**Kick-off: robotic lawn mower**

A consumer garden brand wants a battery robotic mower for family gardens, made by us under contract. Its customers want a short lawn without weekly work. We plan 40,000 a year. It sells in the middle of the market, so cost matters at every step, but it must look like a finished product and keep its colour outdoors.

**Use**
- Lawns up to 700 m² inside a buried boundary wire, with slopes up to 30%.
- Cutting height set by hand, at least from 25 to 45 mm.
- 18 V system, about 20 W mean draw, at least 1.1 hours per charge.
- It starts only with the owner's code, entered on the machine, and shows its settings there.

**Size:** at most 620 x 420 x 250 mm and 8.5 kg, for the brand's carton and for carrying by hand.

**Dock (fixed, another team's work)**
- It supplies 28 V at 1.3 A.
- Its nose is 60 mm wide and 8 mm high, with its underside 166 mm above the lawn.
- Two sprung contacts, 10 mm wide and 36 mm apart, reach 4 mm below the nose.
- The mower may arrive 20 mm off-centre.

**Environment:** it lives outdoors and gets hosed down: IPX5.

**Loads**
- 120 N on the front when it runs into a wall
- 30 N from a hand on any open lid
- 100 N on the stop control
- 1.5 N m on the height adjuster, forced at either end

**Safety:** EN 50636-2-107. Hands and feet must be kept from the blades, which stop within 2 s when the mower is stopped or lifted. It must notice a collision from any side.

**Service:** the brand's repair shops change blades, wheels and battery with ordinary hand tools.

Processes and suppliers are open.

**Design reasoning**

## What the lawn asks of the machine

I budget 7.3 kg. On a 30% slope gravity pulls with 7.3 × 9.81 × 0.287 = 21 N. With 10% of the weight as rolling drag, the wheels must push with 28 N.

A 160 mm cut at 0.38 m/s covers 0.06 m²/s. One pass over 700 m² then takes 3.2 hours of driving, or two charges.

A full-speed collision carries ½ × 7.3 × 0.378² = 0.52 J.

## Wheels, blades and bumper: the choices

| Choice | Taken | Rejected, and why |
|---|---|---|
| Wheels | Two driven in front, one caster at the tail | Casters in front: an 84 mm wheel meets a 25 mm root 66° round from its lowest point, a 206 mm wheel 41°. Four driven wheels: two more gearmotors of 460 g and about 0.8 kg of wheels, less the 0.2 kg caster, make 8.8 kg |
| Cutter | Disc with three loose blades | Rigid bar: a stone's blow goes straight into the motor shaft |
| Height | Raise the cutter alone | Raise the body: both drives, the caster and their seals would have to move |
| Collision | A ring floating on rubber | Switches in the nose: when it turns on the spot, the tail sweeps a 373 mm radius, the front corners about 210 mm |

The battery lies ahead of the drive axle and the cutter 125 mm behind it. About 70% of the weight should rest on the driven wheels, to be confirmed on scales.

## Driving and steering

Each wheel has a 36 mm brushless planetary gearmotor, rated 2.45 N m at 35 rpm with 5 N m peak. The slope needs 28 × 0.103 / 2 = 1.4 N m. The shaft carries about 25 N some 23 mm outside the gearbox face, which bends its 8 mm section to 11 MPa.

Grip is the tighter limit. 28 N over about 48 N of wheel load needs a friction coefficient near 0.6, and more when climbing forwards, as weight moves to the tail. Hence 32 lugs, 4 mm high, in two staggered rows.

At 5 N m the shaft's small flat sees about 78 MPa on average, too much for a plastic hub. A sintered steel hexagon, 17 mm across flats, spreads the torque over six faces at about 5 MPa.

The caster's 8 mm stem turns in two 608 bearings. It drops 6 mm when the tail is lifted, and a magnet on its top reports that.

## Cutting without reaching toes

A 42 mm motor turns the disc directly: 0.1 N m at 2,900 rpm is 30 W. Each 2.6 g blade pulls outward with 15 N. Grass at rated torque puts 0.1 / 3 / 0.08 = 0.4 N on its tip and turns it back only about 6°, yet it folds back from a stone.

All round, 36 teeth on the guard reach about 3 mm below the blades and move with them. At the front a fixed wall and comb stand ahead of them and end 48 mm above the lawn. Alone, these would end 28 mm above the blades at the 20 mm setting, and a toe could get under them.

## Setting the height

The motor stands in a cup that slides in a sleeve. A screw of 7.5 mm pitch lifts it 30 mm in four turns. Its lead angle is 6.8°, so it holds with any friction above 0.12; an O-ring adds drag. The screw's top end is a 13-tooth pinion that takes the knob and turns a 65-tooth dial through 288°.

Forced with 1.5 N m, the screw could push with 2π × 1,500 / 7.5 = 1,260 N if there were no friction. Two teeth of 20 mm² each carry that at 31 MPa. At the top they stand above the sleeve, so two fins enter the cup and keep them in the thread.

## A dry box inside a moving skin

Electronics, battery and motors sit in a two-part chassis. A 4 mm cord, squeezed by 1.2 mm, seals it under 15 screws. Bumper, tail lift and stop are read by magnets through the wall, so no sensor wire pierces it. Only the charging leads do, through a grommet.

The bumper stands on four rubber buffers, together about 13 N/mm. Alone, they would take 0.52 J in 9 mm with 117 N, inside the 10 mm of backward travel; the front panel gives too, which lowers the force.

The stop button turns 4.2° and then lands on the top cover, which takes a hard push. Its magnet works two separate channels; either one cuts the motor bridges.

The charging mouth is a funnel at the tail, so the front panel stays whole for collisions.

## Pieces at 40,000 a year

| Pieces | Material | Process | What it asks of the shape |
|---|---|---|---|
| Chassis halves, guard, drive wheels | PP-GF30 | Injection moulding | Draft, cored posts, ribs |
| Bumper, panels, cover, lid, mouth, button | ASA, coloured through | Injection moulding | The bumper's legs tuck in and need inside slides |
| Motor cup, carriers, disc | PA6-GF30 | Injection moulding | Side mould halves leave the cup's outside straight |
| Height screw | Acetal | Injection moulding | Parting along the thread |
| Caster wheel | PA6 | Two moulded halves, welded | One shape for both |
| Caster fork | PA6-GF30 | Moulded round the stem | Collar on the stem |
| Stem, caster axle | Stainless 304 | Cold heading | Rolled clip grooves |
| Wheel driver, disc hub | Stainless | Sintering | Straight in the pressing direction |
| Blades | Stainless 420 | Stamped, hardened, ground | Flat, two edges |
| Contacts | Phosphor bronze | Stamped, plated | Two parallel bends |
| Bellows, keymat | EPDM, silicone | Rubber moulding | Sealing beads and rims |

Bought in: gearmotors, cutter motor, battery, display, bearings, buffers, seals, magnets and standard screws.

## Wiring, assembly and repair

One 8-core cable serves each motor. The cutter's cable has slack for its travel. The panel and charging leads have loops, so the upper chassis can lie beside the lower one while they are plugged in.

The lower chassis is filled first: caster, drives, cutter, battery, boards. Then come upper chassis, knob and wheels, then the complete bumper, the top cover and last the blades.

Blades come off from below. A wheel change needs cover and bumper off, eight screws. The battery needs 26 screws. I accept that, because a battery hatch would be one more seal to hose.

## Against the brief

- **Size:** met, about 560 x 380 x 220 mm against 620 x 420 x 250.
- **Mass:** not shown yet, 7.3 kg is a budget against 8.5; add up the pieces and weigh the first builds.
- **700 m²:** to be tested; turns and overlap add to the 3.2 hours.
- **Boundary wire:** two loop coils at the front and one at the rear read it; to be tested.
- **30% slope:** torque met, 2.45 against 1.4 N m; grip on wet grass to be tested, as it must exceed 0.6; failing that, deeper lugs or more weight on the driven wheels.
- **Cutting height:** met, 20 to 50 mm between solid stops, against 25 to 45.
- **Running time:** met by calculation, 18 × 2.1 / 20 = 1.9 hours against 1.1; the 20 W draw is to be tested.
- **Code and settings:** sixteen keys and a display serve both; the lock itself is software, to be tested.
- **Dock:** at 20 mm off-centre the funnel catches the nose, up to about 29 mm; its slide to the middle, contact and charging to be tested.
- **IPX5, colour:** to be tested.
- **120 N on the front:** to be tested; I estimate 27 MPa against a yield of 42. Above roughly 76 N the panel's magnet holder may touch the chassis; a full-speed hit can reach that, so the holder must be shortened or the panel stiffened.
- **30 N on the lid:** to be tested, estimated at 29 MPa.
- **100 N on the stop:** to be tested.
- **1.5 N m on the height knob:** 31 MPa of mean shear in the cup's teeth; to be tested.
- **EN 50636-2-107:** not shown as a whole; its full set of tests must be passed before release.
- **Blades stopped in 2 s:** to be tested, after a stop and after a lift at any side; the motor brakes through shorted windings.
- **Hands and feet:** to be tested all round, for the reach of toes and fingers. With the blades at 40 mm the teeth end at 37, and they keep these 3 mm of cover at every setting, at the front too. At the 50 mm setting they end 47 mm above the lawn, so a toe's reach under them must be tested there as well. The front teeth may flatten tall grass, so the cut has to be tried with them.
- **Collision from any side:** the ring moves every way, read at nose and tail; thresholds to be tested.
- **Hand tools:** met, with hex keys, and pliers for the caster's axle clip.
- **Cost:** not costed; due before tooling.

Two more points stay open. The blades end about 109 mm inside the body's side, so a strip along walls stays uncut; the brand must say whether that will do. And the bumper is 6.8 mm thick where the front panel's corner tabs join it, so sink marks may show there; the tabs' roots must be thinned before the mould is cut.

design.py (build123d, millimetres) builds the pieces and their assembly, and ends with product, the parts list, where each made piece names the folder of its shop programs. Its other words: bodies: what moves as one, the first standing still; joins: how the copies of a body hold; joints: a tree, each at 0 in the pose drawn; stops: copies that meet at the end of a range; couples: gears, screws, belts and cables; rolls: how it runs on the floor; springs: their two ends; cables: drawn only; order: each copy with the way it comes from, and how far; show: about six seconds of the product at work; set: formed after fitting; along: threaded on before the wire is fixed; slings: cloth or cord fast to two bodies; yearly: how many are made in a year; spec: the ratings, loads, sizes and flows of such a product; drives: what moves each axis; tools: tool points with their payload. Part 1 of 4:

FILE: design.py
"""Robotic lawn mower with two driven front wheels and a tail caster. x: to its right, y: forward, z: up; origin on the ground under the drive axle."""

import functools
import math
from bisect import bisect
from itertools import accumulate

from build123d import *


def both_sides(spots):
    """The spots of the right side and their mirror images."""
    return list(spots) + [(-spot[0], *spot[1:]) for spot in reversed(spots) if spot[0]]


def box(x0, x1, y0, y1, radius=0):
    return [(x0, y0, radius), (x1, y0, radius), (x1, y1, radius), (x0, y1, radius)]


def polar(radius, count, start=0):
    return [(radius * math.cos(a := math.radians(start + 360 * k / count)), radius * math.sin(a)) for k in range(count)]


def lean_of(degrees):
    return math.tan(math.radians(degrees))


# ---- Skin
WALL, HULL_WALL = 3, 3.5
SEAM_GAP, SHUT_OFF = 0.8, 3  # degrees of lean where a mould's halves shut on each other
AXLE_Z = 103
LEDGE = [(-360, 194), (-180, 182), (0, 175), (180, 154)]  # y, z along the middle of the bumper's top
LEDGE_CROWN, HULL_EDGE_R, HULL_FOOT = 1900, 5, 30
# Round the right half of the hull: x, y of the top edge; lean of the wall; the bead's reach, height and roundness (0 ends in a sharp crease); the crest's z; the skirt's chamfer under the crest; tuck down to the waist
HULL = [
    (0, 175, 4, 11, 20, 1, 129, 0, 1), (58, 168, 4, 11, 20, 1, 129, 0, 1), (98, 158, 4, 10, 20, 1, 128, 0, 1), (121, 149, 4, 8, 24, 1, 116, 0, 2),
    (140, 139, 4, 6, 24, 1, 93, 0, 1), (158, 125, 4, 4, 14, 1, 89, 0, 1), (170, 106, 4, 4, 12, 0.7, 92, 0, 1), (178, 78, 4, 3.5, 10, 0.3, 96, 0, 1.5),
    (182, 40, 4, 2.5, 8, 0, 101, 0, 3), (183, 0, 4, 1.5, 6, 0, 106, 0, 4), (183, -50, 4, 0.8, 4, 0, 112, 0, 5), (181, -97, 5, 0.6, 3, 0, 119, 0, 7.5),
    (175, -140, 8, 0.6, 3, 0, 125, 0, 11), (165, -181, 13, 0.4, 4, 0, 129, 2, 14), (148, -226, 18, 0, 6, 0, 137, 10, 14), (125, -276, 20, 0, 8, 0, 144, 11, 10),
    (96, -319, 19, 0, 10, 0, 151, 10, 8), (77, -339, 19, 0, 10, 0, 154, 8, 6), (54, -350, 18, 0, 10, 0, 153, 7, 5), (0, -357, 17, 0, 10, 0, 152, 7, 5),
]
CHAMFER_HEIGHT, WAIST_Z = 14, 70
DECK = [(-310, 200), (-200, 211), (-100, 214), (0, 212), (80, 204), (130, 188), (175, 165)]  # y, z along the middle of the top cover
DECK_CROWN, COVER_LIP, COVER_EDGE_R, COVER_LEAN = 430, 6, 4, 10
ARCH_R, ARCH_X, ARCH_FALL, ARCH_CROWN, ARCH_BLEND = 117, 165, 0.1, 220, 22
COVER = [(0, 168), (60, 161), (114, 138), (135, 124), (150, 107), (158, 88), (162, 68), (164, 38), (164, 0), (164, -38), (162, -66), (160, -88), (157, -110), (152, -138), (143, -172), (114, -230), (75, -274), (43, -292), (0, -300)]
LID_TOP, LID_TOP_Y, LID_BOW, LID_CROWN = 219.5, -90, 1800, 560
# Round the right half of the surround: x, y of its foot; x, y of its brow
HUMP = [(0, 125, 0, 102), (38, 114, 28, 95), (64, 88, 50, 74), (76, 42, 60, 36), (79, -40, 62, -40), (78, -116, 61, -116), (73, -185, 58, -184), (65, -220, 53, -214), (50, -244, 41, -235), (27, -257, 22, -245), (0, -261, 0, -248)]
HUMP_HOLLOW, HUMP_WALL, HUMP_HEM_Z = 1, 2.5, 198
LID = [(0, 96), (19, 92), (44, 73), (55, 36), (56, -32), (55, -108), (52, -183), (49, -245), (44, -300), (0, -340)]
LID_SEAM_Y, LID_SEAM_GAP, LID_RIM, FINGER_R = -183, 1.6, 9, 20
LINE_PITCH, LINE_WIDTH, LINE_DEPTH = 14, 0.9, 0.3
LID_LINES, PANEL_LINES = [(20, 74), (-178, -16)], (-236, -188)
DIMPLE_PITCH, DIMPLE_COLUMNS = 10.5, 30
HUMP_HEM = [(-300, 150), (-300, HUMP_HEM_Z), (35, HUMP_HEM_Z, 100), (140, 180), (140, 150)]  # y, z

WHEEL_ARCH = [(200, 10), (200, 43), (107, 43, 8), (97, 84, 18), (-95, 111, 14), (-113, 45, 8), (-200, 45), (-200, 10)]  # y, z
SKIRT_SEAM = [(-112, 10), (-139, 80, 120), (-175, 132, 45), (-400, 166), (-400, 10)]  # y, z
CREST_THICKENING, CORE_DRAFT, LEG_WALL, LEG_FROM_Y = 1.6, 0.8, 3, -70
MOUTH_SEAM = both_sides([(96, 140), (96, 152), (76, 161, 10), (64, 189, 16)])  # x, z
PANEL_SEAM = both_sides([(144, 10), (142, 89, 15), (113, 131, 34)])  # x, z
PANEL_HEM = both_sides([(160, 10), (160, 43), (117, 44, 6), (107, 57, 10)])  # x, z
SKIRT_HEM = [(-90, 10), (-90, 43), (-135, 46, 60), (-190, 58, 200), (-240, 66, 200), (-410, 90), (-410, 10)]  # y, z
TAIL_HEM, TAIL_HEM_SLOPE = both_sides([(102, 27, 4), (107, 41), (107, 60)]), 7  # x, z at the axle: the tail hangs lower than the ribs, and its hem rises to the rear
TAIL_NOSE = [(-250, 50), (-250, 66), (-266, 69), (-286, 56), (-286, 50)]  # y, z: the slanted front of the tail's hem
LEDGE_OPENING = both_sides([(66, 155, 15), (84, 106, 8), (98, 94, 8), (122, 110, 10), (164, 110, 12), (175, 70, 120), (178, 0, 400), (176, -97, 8), (140, -100, 8), (138, -150, 30), (112, -200, 30), (72, -228, 15), (64, -278, 8), (52, -283, 2), (52, -297, 1), (22, -308, 60)])
DOT_PITCH, DOT_ROW, DOT_Z, DOT_COLUMNS = 11, 10, 86, 8
# The skirt's frame: the inner edge (y, z) of the recess that the ribs stand in; outside FRAME_X it opens in a chamfer
FRAME, FRAME_X, FRAME_CHAMFER = [(-115, 10), (-152, 85, 100), (-181, 124, 30), (-420, 154), (-420, 10)], 165, 27
# Each rib: x, y of its front edge at the foot and at the head; how far its land runs in and back
RIBS = [(162, -160, 164, -188, 8, 10), (145, -199, 149, -230, 8, 10), (127, -241, 130, -271, 9, 10), (110, -277, 110, -307, 10, 11)]
FIRST_RAMP = (169, -110, 179, -140)  # x, y at the foot and at the head, ahead of the frame
RIB_SLOPE, RIB_Z, RIB_CURL, RIB_CURL_HEIGHT = 8, (32, 98), 6, 21  # feet and heads rise to the rear from these heights at the axle; the feet curl forward
RAMP_DRAFT, STEP_LEAN, VALLEY_R = 2.5, 8, 3
# Round the right half of the tail: x, y at its head; tuck down to the waist; flare of the lip
TAIL = [(0, -150, 0, 0), (80, -165, 0, 0), (105, -215, 0, 0), (103, -280, 2, 0), (101.5, -310, 5, 1), (96, -329, 12, 3), (82, -345, 15, 4), (57, -358, 13, 4), (0, -366, 11, 4)]
TAIL_Z, LIP_Z, LIP_HEIGHT = 150, 88, 24
LABEL, LABEL_FIELDS = box(-50, 50, 104, 143, 7), 4
TAIL_DIMPLES = [(56, z) for z in (139, 127, 115, 103, 91)] + [(67, z) for z in (133, 121, 109, 97)] + [(77, z) for z in (139, 127, 115)] + [(x, 99) for x in (0, 22, 44)] + [(x, 92) for x in (11, 33)]  # x, z
MOUTH_RIM, MOUTH_PROUD, MOUTH_PARTING_Y = both_sides([(70, 152, 13), (58, 185, 17)]), 3, -351
MOUTH_THROAT, MOUTH_BACK_Y, MOUTH_WALL = both_sides([(38, 152.6, 6), (36, 180, 8)]), -324, 2.5
TONGUE_Z, TONGUE_HALF, TONGUE_NOSE = (156.4, 160), 21, [(19, -341), (16, -345), (13, -349)]  # x, y of its shoulder, of the bevel's edge and of its tip
CONTACT_X, CONTACT_W, CONTACT_T, CONTACT_Z, CONTACT_KNEE_Y, CONTACT_BOW, CONTACT_DIP = 18, 2.4, 0.5, 163.8, -332.5, 6, 35
CONTACT_SCREW_Z, CONTACT_BOSS = 173, 8
STOP_HALF, STOP_FRONT_Y, STOP_REAR_Y, STOP_BOW, STOP_FOOT_Z = 45, -253, -292, 10, 185
STOP_SHOULDER_Z, STOP_TOP_Z, STOP_SLOPE, STOP_BEVEL, STOP_FILLET = 200, 210, 8, 6, 1.2

# ---- What holds the skin
SMALL_PILOT, TRIM_PILOT, CASE_PILOT = 2.3, 2.8, 3.4  # for tapping screws 2.9, 3.5 and 4.2
SMALL_BOSS, TRIM_BOSS, CASE_BOSS = 6, 7, 8.4
SMALL_HOLE, TRIM_HOLE, CASE_HOLE, M4_HOLE = 3.2, 3.9, 4.6, 4.5
MOUNTS, MOUNT_Z, MOUNT_D, MOUNT_HEIGHT, MOUNT_PLATE, MOUNT_NUT = both_sides([(102, 111), (86, -243)]), 107, 15, 25, 1.5, 4  # rubber buffers 15 x 25, M4
FRONT_MOUNTS, REAR_MOUNTS = MOUNTS[::3], MOUNTS[1:3]
# The four buffers give 13 N/mm in shear: they take up a hit at 0.38 m/s (0.52 J) in 9 mm, with 117 N. The mower reverses and turns at half that speed
POCKET_D, FLOAT, SWAY, HEAVE = 16, (-10, 5), 5, 2  # the bumper's posts; its travel back and ahead, to each side, and up or down
PANEL_SCREWS, PANEL_SHELF_Z = both_sides([(28, 162), (90, 144)]), 127
CORNER_SCREW = (136, 136, 64)  # x, y of the tab's front face, z: it holds a lower corner of the front panel
SKIRT_SCREWS = [(137, -219, 120), (78, -328, 140)]  # x, y of the tab's rear face, z
SKIRT_LUG = (162, 164.6, 54, 64, -121)  # x0, x1, z0, z1, y of its tip: it lies behind the bumper's leg
SKIRT_GATE = (-356.8, 188.8)  # y, z of a flat for the gate, in the seam over the mouth
MOUTH_SCREW = (59.5, -328, 165)
POST_SOCKET_Z, POST_SPIGOT, POST_KEY = (173, 180), 17.4, (1.6, 3)  # the rear posts are welded in
BUMP_MAGNET, TAIL_MAGNET, BUMP_MAGNET_D, BUMP_MAGNET_H = (0, 129, 112), (-29, -316, 162), 12, 6
MAGNET_D, MAGNET_H = 8, 4
TRAY_Z, TRAY_END_Y, PEDESTAL_Z = 180, -272, 194
SURROUND_SCREWS, REAR_PANEL_SCREWS = both_sides([(63, 45), (67, -55), (64, -148)]), both_sides([(40, -222)])
COVER_SCREWS = both_sides([(42, 134, 166), (101, -180, 183)])  # x, y, z of the boss's foot
CONSOLE, CONSOLE_Z = [(-44, -163, 12), (44, -163, 12), (44, 96, 36), (-44, 96, 36)], 192
HINGE_Y, HINGE_Z, HINGE_D, HINGE_X, HINGE_PRONG, LID_OPEN = -167.5, 208.5, 6, 54.2, 9, 100
CHEEK_T, CHEEK_TAIL, CHEEK_DEPTH, CHEEK_END_Y = 3.6, 24.5, 13.5, -10
LID_RIBS, LID_RIB_DEPTH, LID_RIB_SAG = range(-162, 55, 54), 15, 240
LID_RESTS, LID_STOP_X, LID_STOP_Z = [(54.5, 5), (51, 50)], 49.5, 190
LID_STOP_Y = HINGE_Y + CHEEK_DEPTH
CATCH, CATCH_Z, CATCH_ROOF = (0, -46), (204, 206), 1.2  # the faces of two magnets, which hold the lid shut with about 5 N
CATCH_BORE, CATCH_LIP = 9.2, (0.8, 0.6)  # the way in for the console's magnet and the hot punch; the staked lip's reach and thickness
STOP_PIVOT_Y, STOP_PIVOT_Z, STOP_PIVOT_D, STOP_ARM_X = -203, 187.5, 5, 28
STOP_SPRING_Y, STOP_SPRING_D, STOP_SPRING_WIRE, STOP_SPRING_FITTED, STOP_SPRING_FREE = -240, 9, 0.8, 19, 28
STOP_MAGNET = (STOP_ARM_X - 1, -281, 175)  # north pole down; the mower runs only while its field at rest is there
TAB, TAB_WIDTH, GUSSET, FLANGE, POCKET_WALL, STOP_PRESS = 2.4, 12, (1.6, 10), 3, 2.5, 4.2

# ---- Drive wheels
WHEEL_X, WHEEL_WIDTH, TYRE_R, LUGS, LUG_LENGTH = 135, 30, 99, 16, 12  # two staggered rows of lugs
DISH_R, DISH_Z, FACE_Z, DISH_STEP, DISH_STEP_Z, NAVE_R, NAVE_Z = 80.5, 11, 28, 6, 17, 40, 20
SPOKES, SPOKE_WIDTH, SPOKE_NOSE_R, SPOKE_DRAFT = 6, 24, 31, 10
TRIM_R, TRIM_LINE, TRIM_T, TRIM_FLAT, TRIM_PEG, TRIM_PEG_LENGTH = 88, 3.5, 2.5, 0.6, 2.4, 1.8
TRIM_PEGS = polar(37, SPOKES) + polar(85.5, SPOKES, 30)
WHEEL_TURN = 3 * 180 / LUGS
DRIVER_AF, DRIVER_LENGTH, WEB_Z, WEB_T, WHEEL_WALL, WHEEL_HUB_R = 17, 14, 16, 4, 4, 12.6

# ---- Caster
SWIVEL_Y, TRAIL, CASTER_R, CASTER_HALF, CASTER_SHOULDER, CASTER_RIBS = -288, 22, 42, 21, 15, 18
CASTER_RECESS_R, CASTER_RECESS = 20, 3
AXLE_D, FORK_GAP, FORK_LEG, FORK_CROWN_Z, FORK_TOP_Z = 8, 22, 3.5, 88, 103
TOWER_Z, BEARING_D, BEARING_W, CASTER_DROP, STEM_D, STEM_COLLAR = (105, 135), 22, 7, 6, 8, 2  # bearing 608
CLIP_D, CLIP_T = 7, 0.9  # DIN 6799 7
KEEPER_Y, KEEPER, TOWER_CAP, TOWER_CAP_Z = SWIVEL_Y + 15.5, (3.7, 11, 0.8), (27, 25, 1.5), 127  # washer ISO 7093 M3.5; a cap's bore, depth and wall

# ---- Chassis
TUB = both_sides([(58, 118, 20), (116, 52, 20), (116, -95, 30), (58, -250, 40), (43, -310, 14)])
FLOOR_Z, STEP_Y, REAR_FLOOR_Z, RIM_Z, ROOF_Z, CASE_WALL = 75, -205, 112, 140, 168, 4
GROOVE_W, GROOVE_DEPTH, RIM_REACH, CORD_D, CORD_SQUEEZE = 4.4, 5, 6.4, 4, 1.2
CASE_SCREWS = both_sides([(18, 127), (71, 117), (114, 68), (125, -52), (117, -118), (82, -212), (58.5, -286), (0, -319)])
MOUNT_WAYS = [90, 0, 180, 90]  # from the tub's wall to each mount's cup
GEAR_X, GEAR_D, GEAR_LENGTH, GEAR_PILOT_D, GEAR_CIRCLE, SHAFT_D, SHAFT_FLAT, FLAT_FROM, SHAFT_LENGTH = 124, 36, 92, 22, 28, 8, 7, 13, 26.7
GEAR_OUTLET = (8, 4)  # the lead leaves the motor's end, and goes through the port ahead of it
PORT_D, PORT_RING, CARRIER_T, CARRIER_SCREWS, SADDLE_X = 42, 52, 4, both_sides([(28, -14), (28, 14)]), 50
FACE_GASKET_T = 1
SEAL_D, SEAL_W = 14, 4  # lip seal 8 x 14 x 4
BATTERY, BATTERY_Y, STRAP_X, PAD_T, PAD_SQUEEZE = (95, 70, 23), 61, 57, 2, 0.6
GROMMET_AT, GROMMET_HOLE, GROMMET_PITCH, LEAD_D, VENT_AT, VENT_HOLE = (-46, -194), 10, 3, 1.6, (-82, -55), 8  # the grommet's hole passes the charging plug
COUPLER_AT, COUPLER, COUPLER_PLUG, COUPLER_DEPTH = (-28, -228, ROOF_Z + 2), (9, 20, 7), (6.4, 18, 4.6), 8  # JST JWPF, between bumper and chassis
WASHER, BONDED_SEAL, TERMINAL_T = (4.3, 12, 1), (4.1, 7.2, 1), 0.6

# ---- Cutter and its height
CUTTER_Y, CUT_HEIGHT, CUT_RANGE, CUT_WIDTH = -125, 40, (20, 50), 160
BLADE, BLADE_HOLE, BLADE_BEVEL, BLADE_LAND, BLADE_PIVOT_R, BLADE_SHOULDER = (35, 18, 0.6), 5.4, 20, 0.05, 54, (5, 1.2)
DISC_R, DISC_Z, HUB_Z, HUB_D, HUB_NECK, HUB_SPIGOT, HUB_CIRCLE = 64, CUT_HEIGHT + 1, CUT_HEIGHT + 7, 34, 14, 12, 23
TOE_GUARD_R, TOE_GUARD_Z, COMB_X = 96, 48, (-55, -33, -11, 11, 33, 55)
GUARD_TEETH, GUARD_TOOTH, GUARD_TEETH_Z = range(0, 360, 10), 7, CUT_HEIGHT - 3
GUARD_R, GUARD_T, DISC_T, CUP_FLOOR, LEAD_NOTCH_Z = 88, 2.5, 3, 3, CUT_HEIGHT + 100
CUP_R, CUP_FLAT, CUP_Z, CUP_TOP_Z, KEY_W, KEY_Z = 27, 0.6, CUT_HEIGHT + 24, CUT_HEIGHT + 130, 8, CUT_HEIGHT + 90
MOTOR_D, MOTOR_LENGTH, MOTOR_PILOT_D, MOTOR_CIRCLE = 42, 52, 16, 32
WELL_R, WELL_Z, SLEEVE_Z, SLEEVE_PLAY = 60, 110, (99, 150), 0.25
HELIX_REACH, HELIX_ROOT_R, HELIX_R, HELIX_PITCH, HELIX_FLANK, HELIX_GAP, HELIX_TURNS = 44, 8.5, 11.5, 7.5, 22, 2.8, 6
HELIX_Y, TOOTH_Z = CUTTER_Y + HELIX_REACH, CUP_TOP_Z - 5
CUP_STOP_Y, CUP_STOP_Z = CUTTER_Y + 30, CUP_TOP_Z + CUT_RANGE[1] - CUT_HEIGHT  # the upper stop lies over the cup's key
FIN_X, FIN_Y, FIN_DEPTH, FIN_LEAD_IN = 6, CUTTER_Y + 23, 8, (2.5, 5)  # there, two fins inside the cup keep its teeth in the screw
NECK_D, NECK_Z, NECK_RING_Z, STUB_Z, KNOB_D = 12, 194.8, 191.9, 207, 42
MODULE, PRESSURE_ANGLE, BACKLASH, PINION_TEETH, DIAL_TEETH = 0.8, 20, 0.1, 13, 65  # the knob's four turns give 288 degrees of the dial
DIAL_Y, DIAL_Z, DIAL_T, DIAL_TICK = HELIX_Y - MODULE * (PINION_TEETH + DIAL_TEETH) / 2, NECK_Z + 0.5, 3, 5
KNOB_Z, KNOB_TOP_Z, KNOB_RATIO, DIAL_RATIO = DIAL_Z + DIAL_T + 0.5, STUB_Z + 2.8, -HELIX_PITCH / 360, -PINION_TEETH / DIAL_TEETH
BELLOWS_FOLDS, BELLOWS_R, BELLOWS_T, COLLAR_R, BELLOWS_LIP_R = 3, (31, 40), 1.2, 30.6, 22
BEAD_R, BEAD_HEIGHT, BEAD_SQUEEZE = (43.5, 45.5), 3, 0.6
LIP_BEAD_R, LIP_BEAD_HEIGHT, LIP_BEAD_SQUEEZE = (BELLOWS_LIP_R, BELLOWS_LIP_R + 2), 2, 0.5
CUP_STEP_Z = CUP_Z + LIP_BEAD_HEIGHT - LIP_BEAD_SQUEEZE
CLAMP_R, CLAMP_T, CLAMP_CIRCLE, CLAMP_SCREWS = (42.2, 55), 4.5, 101, 6
WELL_CEILING = WELL_Z - CASE_WALL
BEAD_Z = WELL_CEILING + BEAD_SQUEEZE - BEAD_HEIGHT

# ---- Boards
BOARD_T = 1.6
MAIN_BOARD, MAIN_AT, MAIN_HOLES = box(-100, 75, -40, 40, 3), (0, -20, 126), both_sides([(20, 31), (66, -22)])
PANEL_BOARD, PANEL_AT = both_sides([(39, -42, 3), (39, 62, 3), (26, 83, 3)]), (0, 0, 177.9)
PANEL_HOLES = both_sides([(0, -36), (35, -36), (35, -3), (35, 30), (20, 78.5), (0, 30)])  # close round both seals
REAR_BOARD, REAR_AT, REAR_HOLES = box(-35, 35, -28, 25, 4), (0, -272, 156.5), [(-28, 19), (28, 19), (28, -20), (-28, -12)]
FRONT_RIB_X, FRONT_AT = 38, (0, 109.6, 120)
FRONT_BOARD = both_sides([(FRONT_RIB_X - 1.6, -16), (FRONT_RIB_X - 1.6, -12, 0.8), (FRONT_RIB_X + 1.6, -12, 0.8), (FRONT_RIB_X + 1.6, -16), (45, -16), (45, 16, 2)])
KEY_PITCH, KEY_SIZE, KEYMAT, SWITCH_HEIGHT = (14, 13), (11, 9), box(-31, 31, -31.5, 25.5, 2), 2
KEYS, MAT_RIM, MAT_SQUEEZE, MAT_WEB = [(KEY_PITCH[0] * (i - 1.5), 16.5 - KEY_PITCH[1] * j) for j in range(4) for i in range(4)], 3.2, 1.2, 0.9
LCD, LCD_Y, VIEW, VIEW_R, WINDOW, WINDOW_R, GASKET_T = (60, 34, 6), 54.5, (54, 28), 2, (62, 36, 1.5), 3, 3  # the gasket is squeezed by 1
PLUG_PITCH, HEADER_H, PLUG_H = 2.5, 7, 10  # JST XH
# Each header: poles, x, y on its board, angle
MAIN_HEADERS = {"battery": (5, 0, 33, 0), "left": (8, -52, 33, 0), "right": (8, 52, 33, 0), "cutter": (8, -40, -33, 180), "charger": (2, -80, -33, 0), "panel": (6, 2, -33, 0), "front": (6, 69, 0, 90), "rear": (9, 42, -33, 0)}
PANEL_HEADER, REAR_HEADER, FRONT_HEADER = (6, -17.5, -37, 0), (9, 0, 19, 0), (6, 18, 8, 0)


def along(table, at):
    """The value on a fair curve through the rows of a table."""
    k = min(max(bisect([row[0] for row in table], at) - 1, 0), len(table) - 2)
    rate = lambda i: (table[min(i + 1, len(table) - 1)][1] - table[max(i - 1, 0)][1]) / (table[min(i + 1, len(table) - 1)][0] - table[max(i - 1, 0)][0])
    (a, u), (b, v) = table[k], table[k + 1]
    t = (at - a) / (b - a)
    return u + (v - u) * t * t * (3 - 2 * t) + (b - a) * t * (1 - t) * ((1 - t) * rate(k) - t * rate(k + 1))


def ledge_z(x, y):
    return along(LEDGE, y) - x * x / (2 * LEDGE_CROWN)


def deck_z(x, y):
    """The top cover: a crowned deck that blends into an arch over each wheel."""
    deck = along(DECK, y) - x * x / (2 * DECK_CROWN)
    arch = AXLE_Z + math.sqrt(max((ARCH_R - (ARCH_X - abs(x)) * ARCH_FALL) ** 2 - y * y, 0)) - (ARCH_X - abs(x)) ** 2 / (2 * ARCH_CROWN)
    return max(deck, arch) + max(1 - abs(deck - arch) / ARCH_BLEND, 0) ** 2 * ARCH_BLEND / 4


def lid_z(x, y):
    return LID_TOP - (y - LID_TOP_Y) ** 2 / (2 * LID_BOW) - x * x / (2 * LID_CROWN)


def slope(height, p, way):
    return height(p.X + way.X / 2, p.Y + way.Y / 2) - height(p.X - way.X / 2, p.Y - way.Y / 2)


def under(height, p, depth):
    """The point so deep under a surface, square to it."""
    return Vector(p.X, p.Y, height(p.X, p.Y) - depth * math.hypot(1, slope(height, p, Vector(1, 0)), slope(height, p, Vector(0, 1))))


def spacing(plan):
    return [0, *accumulate(math.dist(a[:2], b[:2]) for a, b in zip(plan, plan[1:]))]


def rail(points, run):
    """A fair curve round the right half, which leaves and meets the middle plane square."""
    points = [Vector(p) for p in points]
    ways = [Vector(points[1].X / run[1], 0, 0), Vector(-points[-2].X / (run[-1] - run[-2]), 0, 0)]
    return Edge.make_spline(points, ways, parameters=run, scale=False)


def stations(plan):
    """Each point of a half outline, with the way outward there."""
    curve = rail([row[:2] for row in plan], spacing(plan))
    return [(p := Vector(*row[:2]), curve.tangent_at(p).cross(Vector(0, 0, -1))) for row in plan]


def rounded_edge(height, p, out, lean, radius, inset):
    """Five points over the round between a top surface and a wall that leans out downward."""
    top, wall = math.atan(-slope(height, p - out * radius / 2, out)), math.radians(90 - lean)
    normal = lambda a: out * math.sin(a) + Vector(0, 0, math.cos(a))
    centre = under(height, p, 0) - normal((top + wall) / 2) * radius / math.cos((wall - top) / 2)
    return [centre + normal(top + (wall - top) * k / 4) * (radius - inset) for k in range(5)]


def skinned(profiles, run):
    """The symmetric solid whose faces are lofted through the profiles; a profile is a list of strips, a strip a list of points. The first and last rails are level."""
    faces = [Shell.make_loft([Wire([rail(ring, run)]) for ring in zip(*strips)]).face() for strips in zip(*profiles)]
    faces += [face.mirror(Plane.YZ) for face in faces]
    for ring in ([profile[0][0] for profile in profiles], [profile[-1][-1] for profile in profiles]):
        faces.append(Face(Wire([half := rail(ring, run), half.mirror(Plane.YZ)])))
    return Solid(Shell(faces))


def toward(p, middle, share):
    return p + (Vector(0, middle, p.Z) - p) * share


def level(p, z):
    return Vector(p.X, p.Y, z)


def hull_profile(p, out, row, inset, chamfered=False):
    lean, bead, bead_height, roundness, crest, chamfer, tuck = row[2:]
    swelling = lambda u: u * u * (1 + 2 * roundness * (1 - u))
    wall = lambda z: (ledge_z(p.X, p.Y) - z) * lean_of(lean)
    upper = lambda z: wall(z) + bead * swelling(max(crest + bead_height - z, 0) / bead_height)
    lower = lambda z: upper(crest) - chamfer * chamfered - tuck * (crest - z) / (crest - WAIST_Z)
    on = lambda reach, z, square_to: level(p + out * (reach(z) - inset * math.hypot(1, square_to(z + 0.5) - square_to(z - 0.5))), z)
    edge = rounded_edge(ledge_z, p, out, lean, HULL_EDGE_R, inset)
    top = [under(ledge_z, toward(edge[0], -90, share), inset) for share in (0.45, 0.3, 0.15)] + [edge[0]]
    swell = [on(upper, crest + bead_height * k / 4, upper if roundness == 1 else wall) for k in (4, 3, 2, 1, 0)]
    knee, foot = on(lower, crest - CHAMFER_HEIGHT, lower), on(lower, HULL_FOOT - inset, lower)
    return [[level(toward(p, -90, 0.7), 180 - inset), top[0]], top, edge, [edge[-1], swell[0]], swell, *([[swell[-1], knee], [knee, foot]] if chamfered else [[swell[-1], foot]])]


@functools.cache
def hull(inset=0, chamfered=False):
    """The body that bumper, front panel and rear skirt are cut from."""
    return skinned([hull_profile(p, out, row, inset, chamfered) for (p, out), row in zip(stations(HULL), HULL)], spacing(HULL))


def cover_profile(p, out, inset):
    steep = math.hypot(1, slope(deck_z, p, out.cross(Vector(0, 0, 1))))
    crest = under(deck_z, p, 0)
    edge = [q - Vector(0, 0, inset * (steep - 1)) for q in rounded_edge(deck_z, p, out, COVER_LEAN, COVER_EDGE_R, inset)]
    top = [under(deck_z, toward(edge[0], -60, share / 100), inset) for share in (63, 54, 45, 36, 27, 18, 9)] + [edge[0]]
    foot = crest + (out * math.tan(math.radians(COVER_LEAN)) - Vector(0, 0, 1)) * COVER_LIP * steep - out * inset
    return [[level(toward(p, -60, 0.8), 205 - inset), top[0]], top, edge, [edge[-1], foot]]


def backward(profile):
    return [strip[::-1] for strip in profile[::-1]]


def shell_profile(outer, inner):
    return outer + [[outer[-1][-1], inner[-1][-1]]] + backward(inner)


@functools.cache
def cover_shell():
    return skinned([shell_profile(cover_profile(p, out, 0), cover_profile(p, out, WALL)) for p, out in stations(COVER)], spacing(COVER))


@functools.cache
def cover_form(inset):
    """All that lies under the cover's skin."""
    profiles = [cover_profile(p, out, inset) for p, out in stations(COVER)]
    return skinned([strips + [[strips[-1][-1], level(strips[-1][-1], 120)]] for strips in profiles], spacing(COVER))


def dome(top, top_y, bow, crown):
    """All that lies under a surface bowed along y and crowned along x."""
    span_x, span_y = 120, 260
    sag = lambda span, radius: [span * span / (2 * radius) * k for k in (1, -1, 1)]
    poles = [[(x, top_y + y, top - u - v) for y, v in zip((-span_y, 0, span_y), sag(span_y, bow))] for x, u in zip((-span_x, 0, span_x), sag(span_x, crown))]
    return Solid.extrude(Face.make_bezier_surface(poles), (0, 0, -90))


def lid_dome(depth=0):
    return dome(LID_TOP - depth, LID_TOP_Y, LID_BOW, LID_CROWN)


def flank(p, brow, share, inset=0):
    """A point on the surround's hollow flank, from its foot (0) to its brow (1), and the way square to it."""
    low, high = under(deck_z, p, -0.6), under(lid_z, brow, 0)
    rise = (high - low).normalized()
    normal = (Vector(0, 0, 1) - rise * rise.Z).normalized()
    return low + (high - low) * share - normal * (inset + 4 * HUMP_HOLLOW * share * (1 - share)), normal


def hump_profile(p, brow, out, inset, lean):
    low, normal = flank(p, brow, 0)
    edge = low - out * inset - Vector(0, 0, inset * (1 - math.sqrt(1 - normal.Z**2)) / normal.Z)
    slope_points = [flank(p, brow, share, inset)[0] for share in (1.3, 0.65)] + [edge]
    return [[level(toward(brow, -70, 0.5), 240), slope_points[0]], slope_points, [edge, level(edge + out * (edge.Z - 170) * lean_of(lean), 170 - inset)]]


@functools.cache
def hump(inset=0, lean=1):
    """The raised island that surround and rear panel are cut from."""
    return skinned([hump_profile(p, Vector(*row[2:]), out, inset, lean) for (p, out), row in zip(stations(HUMP), HUMP)], spacing(HUMP)) & lid_dome(inset)


def column(plan, grow, z0, z1, at_z, draft):
    """An upright solid on a half outline, which is grown by so much at at_z and widens upward by the draft."""
    return skinned([[[level(p + out * (grow + (z - at_z) * lean_of(draft)), z) for z in (z1, z0)]] for p, out in stations(plan)], spacing(plan))


def rounded_corners(corners, grow):
    """Start, middle and end of the round at each corner (u, v) or (u, v, radius) of an outline that is grown all round."""
    corners = [(*c, 0)[:3] for c in corners]
    points = [Vector(*c[:2]) for c in corners]
    turn = math.copysign(1, sum(a.cross(b).Z for a, b in zip(points, points[1:] + points[:1])))
    ends = []
    for k, (p, corner) in enumerate(zip(points, corners)):
        a, b = (p - points[k - 1]).normalized(), (points[(k + 1) % len(points)] - p).normalized()
        bend = math.atan2(a.cross(b).Z, a.dot(b))
        p += (a + b).cross(Vector(0, 0, turn)) * grow / (1 + a.dot(b))
        radius = max(corner[2] + grow * math.copysign(1, bend * turn), 0.5) if corner[2] else 0
        leg = radius * math.tan(abs(bend) / 2)
        ends.append((p - a * leg, p + (b - a).normalized() * radius * (1 / math.cos(bend / 2) - 1), p + b * leg) if radius else (p, p, p))
    return ends


def outline(corners, grow=0):
    """A face inside corners (u, v) or (u, v, radius), grown all round."""
    ends = rounded_corners(corners, grow)
    edges = []
    for (a, m, b), (c, _, _) in zip(ends, ends[1:] + ends[:1]):
        edges += [Edge.make_three_point_arc(a, m, b), Edge.make_line(b, c)] if a != b else [Edge.make_line(b, c)]
    face = Face(Wire(edges))
    return face if face.normal_at().Z > 0 else -face


def drafted(corners, z0, z1, grow=0, draft=1, plane=Plane.XY):
    """A block on an outline at z0 that narrows toward z1 by the draft."""
    wires = [plane.offset(z) * outline(corners, grow - abs(z - z0) * lean_of(draft)).outer_wire() for z in (z0, z1)]
    return Solid.make_loft(wires, ruled=True)


def rib(x0, x1, y0, y1, top, foot):
    """An upright rib with these sizes at its top."""
    return drafted(box(x0, x1, y0, y1), top, foot, 0, -0.5)


def pin(spot, tip, root, d, draft=1, plane=Plane.XY):
    """A boss, or the room of a core pin: d across at its tip, and wider toward its root."""
    base = Plane(plane.from_local_coords((*spot[:2], tip)), x_dir=plane.x_dir, z_dir=plane.z_dir * math.copysign(1, root - tip))
    length = abs(root - tip)
    return Solid.make_cone(d / 2, d / 2 + length * lean_of(draft), length, base) if draft else Solid.make_cylinder(d / 2, length, base)


def pilot(spot, tip, mouth, d, plane=Plane.XY):
    """The cored hole for a tapping screw, d across at half its depth."""
    return pin(spot, tip, mouth, d - abs(mouth - tip) * lean_of(0.5), 0.5, plane)


def twins(*solids):
    return [*solids, *(solid.mirror(Plane.YZ) for solid in solids)]


def across(corners, grow=0):
    """A side outline (y, z), right through the mower."""
    return drafted(corners, -260, 260, grow, 0, Plane.YZ)


def lengthwise(corners, y0, y1, grow=0, draft=0):
    """An end outline (x, z) from y0 to y1."""
    return drafted(corners, -y0, -y1, grow, draft, Plane.XZ)


def ball(centre, radius, way=(0, 0, 1)):
    """A ball whose poles and seam lie away from the given way."""
    way = Vector(way).normalized()
    return Solid.make_sphere(radius, Plane(centre, x_dir=-way, z_dir=way.cross(Vector(0.3, 0.5, 0.8)).normalized()))


def met(solid, start, way):
    """Where a line first meets a solid, and the way out of it there."""
    return min(solid.find_intersection_points(Axis(start, way)), key=lambda hit: (hit[0] - Vector(start)).length)


def turned(profile):
    """A solid of revolution about z from corners (r, z) or (r, z, radius)."""
    return Solid.revolve(Plane.XZ * outline(profile), 360, Axis.Z)


# ---- Bumper body, front panel and rear skirt
@functools.cache
def hull_shell():
    return skinned([shell_profile(hull_profile(p, out, row, 0), hull_profile(p, out, row, HULL_WALL)) for (p, out), row in zip(stations(HULL), HULL)], spacing(HULL))


def panel_window(grow=0):
    return lengthwise(PANEL_SEAM, 120, 260, grow)


def skirt_window(grow=0):
    return across(SKIRT_SEAM, grow) + lengthwise(MOUTH_SEAM, -338, -400, grow - 0.7, -SHUT_OFF)


def bumper_inside(p, out, row):
    """Under the crest the inner face falls straight; the wall is thicker at the crest by what the outer face tucks in."""
    *top, (brow, knee), swell = hull_profile(p, out, row, HULL_WALL)[:5]
    extra = min(CREST_THICKENING, (brow.Z - knee.Z) * (lean_of(row[2]) - lean_of(CORE_DRAFT))) if p.Y > SKIRT_SEAM[1][0] - 5 else 0
    swell = [point - out * extra for point in swell]
    return top + [[brow, swell[0]], swell, [swell[-1], level(swell[-1] + out * (swell[-1].Z - 20) * lean_of(CORE_DRAFT), 20)]]


def hanging_tab(x, y, z, gussets, shoulder=None):
    """A rib square to y for a screw at x, z, with gussets at its inner (-1) or outer (1) edge; above its shoulder it runs out to the wall."""
    (thick, reach), half = GUSSET, TAB_WIDTH / 2
    tab = drafted(box(x - half, x + half + 50 * bool(shoulder), y, y + TAB), z - 5, 200, -0.05, -0.5)
    if shoulder:
        tab -= drafted(box(x + half, x + 60, y - 2, y + 5), z - 6, shoulder)
    return tab + [rib(middle - thick / 2, middle + thick / 2, y + 1, y + reach, z - 4.5, 200) for middle in (x + side * (half - thick / 2 - 0.4) for side in gussets)]


def screw_slot(x, y, z):
    """A slot for a trim screw, open downward."""
    return lengthwise([(x - 2.3, z - 12), (x + 2.3, z - 12), (x + 2, z + 2, 1.9), (x - 2, z + 2, 1.9)], y - 2, y + 5)


def corner_tab():
    """The seat for a lower corner of the front panel: it faces forward, and runs out to the bumper's leg from its foot up."""
    x, y, z = CORNER_SCREW
    return (hanging_tab(x, -y, z, [-1], z - 5) - screw_slot(x, -y, z)).mirror(Plane.XZ)


def pocket_top(spot):
    return round(ledge_z(*spot)) + 2


def mount_pockets(inset):
    """The hollow posts that stand on the front mounts."""
    return [pin(spot, MOUNT_Z + MOUNT_HEIGHT + inset, pocket_top(spot) + inset, POCKET_D - 2 * inset) for spot in FRONT_MOUNTS]


def post_rib(x, y, foot, top):
    """It comes down on the mount's cup under a load from above."""
    return rib(x + POCKET_D / 2 - 1, x + POCKET_D / 2 + SWAY + POCKET_WALL, y - 0.8, y + 0.8, foot, top)


def make_bumper():
    (low, high), (key, key_height) = POST_SOCKET_Z, POST_KEY
    with BuildPart() as tabs:
        add(twins(hanging_tab(*SKIRT_SCREWS[0], [1], 143), hanging_tab(*SKIRT_SCREWS[1], [-1, 1], 159), hanging_tab(*MOUTH_SCREW, [-1, 1]), corner_tab(), post_rib(*FRONT_MOUNTS[0], RIM_Z + HEAVE, 200)))
        add(twins(*(screw_slot(*spot) for spot in (*SKIRT_SCREWS, MOUTH_SCREW))), mode=Mode.SUBTRACT)
    with BuildPart() as posts:
        add(mount_pockets(0) + [pin(spot, PANEL_SHELF_Z, ledge_z(*spot) - HULL_WALL / 2, TRIM_BOSS, 0.5) for spot in PANEL_SCREWS])
        add([pin(spot, MOUNT_Z, MOUNT_Z + MOUNT_HEIGHT + 4, M4_HOLE, 0) for spot in FRONT_MOUNTS], mode=Mode.SUBTRACT)
        add([pilot(spot, ledge_z(*spot) - HULL_WALL - 1, PANEL_SHELF_Z - 1, TRIM_PILOT) for spot in PANEL_SCREWS], mode=Mode.SUBTRACT)
        add([pin(spot, low, ledge_z(*spot) - HULL_WALL / 2, POST_SPIGOT + 2 * POCKET_WALL) + pin(spot, pocket_top(spot), high, POST_SPIGOT + 0.4) for spot in REAR_MOUNTS])
        add(twins(drafted(box(REAR_MOUNTS[0][0], REAR_MOUNTS[0][0] + POST_SPIGOT, REAR_MOUNTS[0][1] - key / 2, REAR_MOUNTS[0][1] + key / 2), low + key_height + 0.3, low - 1, 0.1, -1)), mode=Mode.SUBTRACT)
    bores = [pin(spot, high, low - 1, POST_SPIGOT - 0.06, 0.5) + pin(spot, high - 1, pocket_top(spot) + 1, POST_SPIGOT - 2 * POCKET_WALL) for spot in REAR_MOUNTS]
    with BuildPart() as legs:  # behind each wheel, the inner face follows the tuck of the outer one and leaves the mould on an inside slide
        add(across(box(SKIRT_SEAM[2][0] - 10, LEG_FROM_Y, WHEEL_ARCH[5][1] - 5, SKIRT_SEAM[2][1] + 10)))
        add(hull(LEG_WALL), mode=Mode.SUBTRACT)
    with BuildPart() as room:
        add(skinned([bumper_inside(p, out, row) for (p, out), row in zip(stations(HULL), HULL)], spacing(HULL)))
        add([legs.part, tabs.part], mode=Mode.SUBTRACT)
    with BuildPart() as bumper:
        add(hull())
        add(room.part, mode=Mode.SUBTRACT)
        add([across(WHEEL_ARCH), panel_window() - tabs.part, skirt_window() - tabs.part, drafted(LEDGE_OPENING, 146, 210, -0.4, -1)], mode=Mode.SUBTRACT)
        add(posts.part)
        add(mount_pockets(POCKET_WALL) + bores, mode=Mode.SUBTRACT)
    return bumper.part


def make_mount_post():
    """A rear post of the bumper, with z = 0 on its rubber mount."""
    foot, (key, key_height) = MOUNT_Z + MOUNT_HEIGHT, POST_KEY
    (neck, top), r = (z - foot for z in POST_SOCKET_Z), POST_SPIGOT / 2
    with BuildPart() as post:
        add(turned([
            (M4_HOLE / 2, 0), (POCKET_D / 2, 0), (r, neck), (r - 0.07, top - 0.5), (r - 0.57, top), (r - POCKET_WALL, top), (POCKET_D / 2 - POCKET_WALL, POCKET_WALL, 1.2), (M4_HOLE / 2, POCKET_WALL),
        ]).rotate(Axis.Z, 180))
        add([post_rib(0, 0, RIM_Z + HEAVE - foot, neck), drafted(box(r - 1, r + POCKET_WALL, -key / 2, key / 2), neck, neck + key_height)])
    return post.part


def make_front_panel():
    (x, y, z), (corner_x, corner_y, corner_z) = BUMP_MAGNET, CORNER_SCREW
    with BuildPart() as inside:
        for screw_x, screw_y in PANEL_SCREWS:
            add(lengthwise(box(screw_x - 12, screw_x + 12, PANEL_SHELF_Z - FLANGE, PANEL_SHELF_Z), screw_y - 6, 200, -0.05, -0.5))
            add([lengthwise(box(screw_x + side - 0.7, screw_x + side + 0.7, 55, PANEL_SHELF_Z - 1), screw_y - 4, 200, 0, -0.5) & across([(screw_y - 4, PANEL_SHELF_Z - 1), (200, 55), (200, PANEL_SHELF_Z - 1)]) for side in (-9, 9)])
            add(drafted([(screw_x - 2.3, screw_y - 8), (screw_x + 2.3, screw_y - 8), (screw_x + 2, screw_y + 2.1, 1.9), (screw_x - 2, screw_y + 2.1, 1.9)], 120, 130, 0, 0), mode=Mode.SUBTRACT)
        add(pin((x, z), -y, -200, BUMP_MAGNET_D + 3.6, 0.5, Plane.XZ))
        add(twins(pin((corner_x, corner_z), -corner_y, -200, TRIM_BOSS, 0.5, Plane.XZ)))
        add(hull(HULL_WALL / 2), mode=Mode.INTERSECT)
    with BuildPart() as panel:
        add(hull_shell())
        add(panel_window(-SEAM_GAP), mode=Mode.INTERSECT)
        add(lengthwise(PANEL_HEM, 110, 270), mode=Mode.SUBTRACT)
        add(inside.part)
        add([pin((x, z), -y - BUMP_MAGNET_H, -y + 1, BUMP_MAGNET_D + 0.05, 0.5, Plane.XZ), pin((x, z), -183, -y, BUMP_MAGNET_D - 1.8, 0.5, Plane.XZ)], mode=Mode.SUBTRACT)
        add(twins(pilot((corner_x, corner_z), -corner_y - 11.5, -corner_y + 1, TRIM_PILOT, Plane.XZ)), mode=Mode.SUBTRACT)
        dots = []
        for k in range(DOT_COLUMNS + 1):
            radius = 2.6 - 1.3 * k / DOT_COLUMNS
            for row in range(4 + k % 2):
                spot, normal = met(hull(), (k * DOT_PITCH + 0.01, 250, DOT_Z + DOT_ROW * (row + (k + 1) % 2 / 2)), (0, -1, 0))
                dots += twins(ball(spot - normal * radius * 0.62, radius, normal))[: 1 + bool(k)]
        add(dots)
    return panel.part


def rib_section(z, inset):
    """The ribs' outline on a plane that rises to the rear: ramp, land, step and valley, four times. Each edge of it is a list of points."""
    foot, head = RIB_Z
    share, curl = (z - foot) / (head - foot), RIB_CURL * (max(foot + RIB_CURL_HEIGHT - z + inset / 4, 0) / RIB_CURL_HEIGHT) ** 2
    edge = lambda x0, y0, x1, y1: (x0 + (x1 - x0) * share, y0 + (y1 - y0) * share + curl)
    fronts, rounding = [edge(*row[:4]) for row in RIBS], 1.5 * inset  # inside, the edges are rounded
    corners = [edge(*FIRST_RAMP)]
    for (x, y), (*_, run_in, run_back), behind in zip(fronts, RIBS, fronts[1:] + [None]):
        rear_x, rear_y = x - run_in, y - run_back
        if behind:
            valley_x = behind[0] + (rear_y - behind[1]) * lean_of(RAMP_DRAFT)
            corners += [(x, y, rounding), (rear_x, rear_y, rounding), (valley_x, rear_y - (rear_x - valley_x) * lean_of(STEP_LEAN), VALLEY_R)]
        else:
            corners += [(x, y, rounding), (x - 3 * run_in, y - 3 * run_back)]  # the last land runs into the tail
    turns = [[Vector(p.X, p.Y, z - p.Y * lean_of(RIB_SLOPE)) for p in turn] for turn in rounded_corners(both_sides(corners), -inset)]
    return [strip for turn, after in zip(turns, turns[1:] + turns[:1]) for strip in [turn] * (turn[0] != turn[-1]) + [[turn[-1], after[0]]]]


def ribs(inset):
    foot, head = RIB_Z
    levels = list(range(foot - 12, head + 10, 6))
    sections = [rib_section(z, inset) for z in levels]
    rails = [[Edge.make_spline(list(points), parameters=levels) for points in zip(*strips)] for strips in zip(*sections)]
    sides = [Face.make_surface_from_curves(*pair) if len(pair) == 2 else Shell.make_loft([Wire([rail]) for rail in pair]).face() for pair in rails]
    ends = [Face(Wire([side.edges().sort_by(Axis.Z)[end] for side in sides])) for end in (0, -1)]
    return Solid(Shell(sides + ends))

@functools.cache
def tail(inset=0):
    """The skirt's tail: it tucks in, and flares again in a lip."""
    def profile(p, out, tuck, flare):
        lip = lambda u: 1.5 * flare * u * u * (3 - 2 * u)
        reach = lambda z: lip(min(max((LIP_Z - z) / LIP_HEIGHT, 0), 1)) - tuck * (TAIL_Z - z) / (TAIL_Z - WAIST_Z)
        return [[level(p + out * (reach(z) - inset * math.hypot(1, reach(z + 0.5) - reach(z - 0.5))), z) for z in (TAIL_Z + 4, *range(TAIL_Z - 12, 50, -12))]]
    return skinned([profile(p, out, *row[2:]) for (p, out), row in zip(stations(TAIL), TAIL)], spacing(TAIL))


def recess(inset):
    """The room inside the skirt's frame."""
    x, reach = FRAME_X - inset * lean_of(FRAME_CHAMFER / 2), 30
    grow = reach * lean_of(FRAME_CHAMFER)
    return Solid.make_loft([Plane.YZ.offset(at) * outline(FRAME, inset + by).outer_wire() for at, by in ((-x - reach, grow), (-x, 0), (x, 0), (x + reach, grow))], ruled=True)


@functools.cache
def skirt_form(inset):
    """The skirt as a solid: the frame, and in it ribs and tail."""
    with BuildPart() as form:
        add(hull(inset, chamfered=True))
        add(recess(inset), mode=Mode.SUBTRACT)
        add(ribs(inset))
        add(tail(inset))
    return form.part


def under_hem():
    return across(SKIRT_HEM) - Solid.extrude(Plane.XZ * outline(TAIL_HEM), Vector(0, -1, lean_of(TAIL_HEM_SLOPE)) * 420)


def make_skirt():
    (x0, x1, z0, z1, tip), (gate_y, gate_z) = SKIRT_LUG, SKIRT_GATE
    with BuildPart() as bosses:
        add(twins(*(pin((x, z), -y, -y + 24, TRIM_BOSS, 0.5, Plane.XZ) for x, y, z in SKIRT_SCREWS), lengthwise(box(x0, x1, z0, z1), tip, tip - 32, 0, -0.5)))
        add(skirt_form(HULL_WALL / 2), mode=Mode.INTERSECT)
        add(twins(*(pilot((x, z), -y + 11.5, -y - 1, TRIM_PILOT, Plane.XZ) for x, y, z in SKIRT_SCREWS)), mode=Mode.SUBTRACT)
    with BuildPart() as frame:
        add(lengthwise(LABEL, -340, -400, 0.5))
        add(lengthwise(LABEL, -340, -400, -0.5), mode=Mode.SUBTRACT)
        (left, low, _), _, (right, high, _), _ = LABEL
        add([lengthwise(box(x - 0.5, x + 0.5, low, high), -340, -400) for x in (left + (right - left) * k / LABEL_FIELDS for k in range(1, LABEL_FIELDS))])
        add(tail(LINE_DEPTH), mode=Mode.SUBTRACT)
    hits = [met(tail(), (x + 0.01, -450, z), (0, 1, 0)) for x, z in both_sides(TAIL_DIMPLES)]
    with BuildPart() as skirt:
        add(skirt_form(0))
        add(skirt_window(-SEAM_GAP) - [under_hem(), across(TAIL_NOSE), lengthwise(MOUTH_RIM, -335, -410, 0.3)], mode=Mode.INTERSECT)
        add(skirt_form(HULL_WALL), mode=Mode.SUBTRACT)
        add([bosses.part, drafted(box(-4, 4, gate_y - 1, gate_y + 1), gate_z, gate_z - 1, 0, 0)])
        add([frame.part, *(ball(spot + normal * 1.9, 2.4, -normal) for spot, normal in hits)], mode=Mode.SUBTRACT)
    return skirt.part


def funnel(inset, back):
    ends = [(MOUTH_RIM, -385), (MOUTH_RIM, MOUTH_PARTING_Y), (MOUTH_THROAT, MOUTH_BACK_Y - back)]
    return Solid.make_loft([Plane.XZ.offset(-y) * outline(shape, -inset + (y < -380) * (0.4 if inset else -0.4)).outer_wire() for shape, y in ends], ruled=True)


def tongue():
    """It tapers to a bevelled nose."""
    (low, top), (shoulder, edge, tip), root = TONGUE_Z, TONGUE_NOSE, MOUTH_BACK_Y - 1
    rings = [(TONGUE_HALF, root, low, top + 0.2), (*shoulder, low + 0.2, top), (*edge, low + 0.3, top - 0.1), (*tip, low + 0.4, low + 1.6)]
    return Solid.make_loft([Plane.XZ.offset(-y) * outline(box(-x, x, z0, z1, 0.5)).outer_wire() for x, y, z0, z1 in rings], ruled=True)


def make_mouth():
    """The funnel that the dock's nose enters, with the tongue that carries the contacts."""
    x, y, z = MOUTH_SCREW
    contacts = both_sides([(CONTACT_X, CONTACT_SCREW_Z)])
    with BuildPart() as mouth:
        add(funnel(0, 0))
        add(twins(pin((x, z), -y, -y + 26, TRIM_BOSS, 0.5, Plane.XZ)))
        add(hull(-MOUTH_PROUD, chamfered=True), mode=Mode.INTERSECT)
        add(funnel(MOUTH_WALL, MOUTH_WALL), mode=Mode.SUBTRACT)
        add(tongue())
        add([pin(spot, -MOUTH_BACK_Y - CONTACT_BOSS, -MOUTH_BACK_Y + 1, SMALL_BOSS, 0.5, Plane.XZ) for spot in contacts])
        add([pilot(spot, -MOUTH_BACK_Y + 1, -MOUTH_BACK_Y - CONTACT_BOSS - 1, SMALL_PILOT, Plane.XZ) for spot in contacts], mode=Mode.SUBTRACT)
        add(twins(pilot((x, z), -y + 16.5, -y - 1, TRIM_PILOT, Plane.XZ)), mode=Mode.SUBTRACT)
        magnet_x, magnet_y, magnet_z = TAIL_MAGNET  # its holder
        add(pin((magnet_x, magnet_z), -magnet_y, -MOUTH_BACK_Y + 1, BUMP_MAGNET_D + 3.6, 0.5, Plane.XZ))
        add([pin((magnet_x, magnet_z), -magnet_y + depth, -magnet_y - 1, d, 0.5, Plane.XZ) for depth, d in ((BUMP_MAGNET_H, BUMP_MAGNET_D + 0.05), (magnet_y - MOUTH_BACK_Y, BUMP_MAGNET_D - 1.4))], mode=Mode.SUBTRACT)
        slot = box(CONTACT_X - CONTACT_W / 2 - 0.2, CONTACT_X + CONTACT_W / 2 + 0.2, TONGUE_Z[1] + 0.25, CONTACT_Z + CONTACT_T + 0.2)
        add(twins(lengthwise(slot, MOUTH_BACK_Y + 1, MOUTH_BACK_Y - 4)), mode=Mode.SUBTRACT)
    return mouth.part


# ---- Top cover and what lies in it
def stop_channel(grow, end_y):
    half = STOP_HALF + SEAM_GAP + grow
    return drafted(box(-half, half, end_y, -230), TRAY_Z - grow, 235, 0, -SHUT_OFF)


def tray(grow, end_y):
    """The sunk tray under the surround, and its channel for the stop button."""
    return column(HUMP, SEAM_GAP + grow, TRAY_Z - grow, 235, 205, 1) + stop_channel(grow, end_y)


def saddle(x, y, z, d, prong):
    """An upright rib with a seat for a pivot, open at the top."""
    rib = drafted(box(x, x + TAB, y - d / 2 - prong, y + d / 2 + prong), z + d / 2 - 0.3, TRAY_Z - 1, 0, -0.5)
    seat = d / 2 + 0.2
    return rib - drafted([(y - seat, z - seat, seat - 0.1), (y + seat, z - seat, seat - 0.1), (y + seat + 0.2, z + 9), (y - seat - 0.2, z + 9)], x - 2, x + 5, 0, 0, Plane.YZ)


def lid_stop():
    """The rib that the open lid's cheek lands on, and those that tie it and the saddle to the tray's wall."""
    rear, low = HINGE_Y - 30, lambda *plan: rib(*plan, LID_STOP_Z, TRAY_Z - 1)
    with BuildPart() as ribs:
        add([low(LID_STOP_X - 2, 90, LID_STOP_Y + 0.05, LID_STOP_Y + TAB), low(LID_STOP_X - 1, LID_STOP_X + 1, LID_STOP_Y + 1, LID_STOP_Y + 24)])
        add([low(HINGE_X + 0.2, HINGE_X + TAB - 0.2, rear + 1, LID_STOP_Y + 1), low(HINGE_X, 90, rear, rear + 2)])
        add(tray(HUMP_WALL / 2, TRAY_END_Y), mode=Mode.INTERSECT)
    return ribs.part


def make_cover():
    screws = SURROUND_SCREWS + REAR_PANEL_SCREWS
    with BuildPart() as room:
        add(column(HUMP, SEAM_GAP, TRAY_Z, 235, 205, 1))
        fillet(room.faces().sort_by(Axis.Z)[0].edges(), HUMP_WALL / 2)
        add(stop_channel(0, -320))
    with BuildPart() as sunk:
        add(tray(HUMP_WALL, TRAY_END_Y))
        add([pin(spot, spot[2], 215, CASE_BOSS, 0.5) for spot in COVER_SCREWS])
        add([drafted(box(x - 9, x + 9, y - 0.8, y + 0.8), pocket_top((x, y)) + HEAVE, 215, 0, -0.5) for x, y in MOUNTS])  # they take the weight when the mower is lifted by its bumper
        add([pilot(spot, spot[2] + 13.5, spot[2] - 1, CASE_PILOT) for spot in COVER_SCREWS] + [drafted(CONSOLE, TRAY_Z - 5, TRAY_Z + 5, 1.6, 0)], mode=Mode.SUBTRACT)
        add(cover_form(WALL / 2), mode=Mode.INTERSECT)
    with BuildPart() as fittings:  # pedestals, pivot seats, the lid's rests and stops, the spring's peg
        add([pin(spot, PEDESTAL_Z, TRAY_Z - 1, 12.5) for spot in screws])
        add(twins(saddle(HINGE_X, HINGE_Y, HINGE_Z, HINGE_D, HINGE_PRONG), saddle(STOP_ARM_X + 0.8, STOP_PIVOT_Y, STOP_PIVOT_Z, STOP_PIVOT_D, 4), lid_stop()))
        add(twins(*(rib(x - 4, x + 4, y - TAB / 2, y + TAB / 2, HINGE_Z, TRAY_Z - 1) & lid_dome(LID_RIM) for x, y in LID_RESTS)))
        add(pin((0, STOP_SPRING_Y), TRAY_Z + 4, TRAY_Z - 1, STOP_SPRING_D - 2.4))
    cores = [pin(spot, PEDESTAL_Z - HUMP_WALL, TRAY_Z - 4, 8) + pin(spot, TRAY_Z, PEDESTAL_Z + 1, TRIM_HOLE, 0) for spot in screws]
    with BuildPart() as cover:
        add([cover_shell(), sunk.part])
        under_deck = [(edge, p) for edge in cover.edges() if abs((p := edge @ 0.5).Z - under(deck_z, p, WALL).Z) < 0.5]
        fillet([edge for edge, p in under_deck if edge.length > 20 and abs(p.X) < 85 and TRAY_END_Y - 5 < p.Y < 0], WALL / 2)  # round the tray
        add(room.part, mode=Mode.SUBTRACT)
        add(fittings.part)
        add(cores + [pin((0, STOP_SPRING_Y), TRAY_Z + 2, TRAY_Z - 4, 2.8)], mode=Mode.SUBTRACT)
    return cover.part


@functools.cache
def hump_shell():
    return hump() - hump(HUMP_WALL) - across(HUMP_HEM)


def hump_bosses(spots):
    with BuildPart() as bosses:
        add([pin(spot, PEDESTAL_Z, 225, TRIM_BOSS, 0.5) for spot in spots])
        add(hump(HUMP_WALL / 2), mode=Mode.INTERSECT)
        add([pilot(spot, 216, PEDESTAL_Z - 1, TRIM_PILOT) for spot in spots], mode=Mode.SUBTRACT)
    return bosses.part


def dimples():
    run = spacing(HUMP)
    foot, brow = rail([row[:2] for row in HUMP], run), rail([row[2:] for row in HUMP], run)
    out = []
    for k in range(DIMPLE_COLUMNS):
        p = foot.position_at(k * DIMPLE_PITCH / foot.length + 1e-4)
        radius = 2.8 - 1.8 * k / DIMPLE_COLUMNS
        for share in ((0.2, 0.5, 0.8), (0.35, 0.65))[k % 2]:
            spot, normal = met(hump(), level(p + (brow.closest_points(p)[0] - p) * share, 250), (0, 0, -1))
            out += twins(ball(spot + normal * radius * 0.78, radius, -normal))[: 1 + bool(k)]
    return out


def make_surround():
    with BuildPart() as surround:
        add(hump_shell())
        add(column(LID, SEAM_GAP, 170, 240, 212, 1), mode=Mode.SUBTRACT)
        add(drafted(box(-HINGE_X, HINGE_X, LID_SEAM_Y, HINGE_Y + 12), 212, 225, -0.35, -1), mode=Mode.SUBTRACT)  # the lid tapers, and needs this room when it stands open
        add(hump_bosses(SURROUND_SCREWS))
        add(twins(drafted(box(HINGE_X, HINGE_X + TAB, HINGE_Y - 4, HINGE_Y + 4), HINGE_Z + HINGE_D / 2 + 0.3, 214, 0, -1)))  # keeps the lid's pivots in their seats
        add(dimples(), mode=Mode.SUBTRACT)
    return surround.part


def lines(spans):
    """The fine grooves along lid and rear panel."""
    with BuildPart() as grooves:
        for k in range(-3, 4):
            shorter = k * k * 1.6
            add([drafted(box(k * LINE_PITCH - LINE_WIDTH / 2, k * LINE_PITCH + LINE_WIDTH / 2, y0 + shorter * (y0 < -200), y1 - shorter * (y1 > 50)), 200, 230, 0, 0) for y0, y1 in spans])
        add(lid_dome(LINE_DEPTH), mode=Mode.SUBTRACT)
    return grooves.part


def cheek_outline():
    """The side of a cheek (y, z); the lower edge of its tail stands upright when the lid is open."""
    lean = math.radians(LID_OPEN - 90)
    edge = lambda behind: (HINGE_Y - behind, HINGE_Z - CHEEK_DEPTH / math.cos(lean) + behind * math.tan(lean))
    return [(HINGE_Y - CHEEK_TAIL - 0.2, HINGE_Z), (*edge(CHEEK_TAIL), 1), (*edge(-8), 40), (CHEEK_END_Y - 6, HINGE_Z - 4), (CHEEK_END_Y, HINGE_Z)]


def behind_lid():
    return drafted(box(-80, 80, -400, LID_SEAM_Y + LID_SEAM_GAP / 2), 190, 230, -1.2, -SHUT_OFF)


def finger_recess(grow=0):
    return pin((0, LID[0][1]), 195, 230, 2 * (FINGER_R + grow))
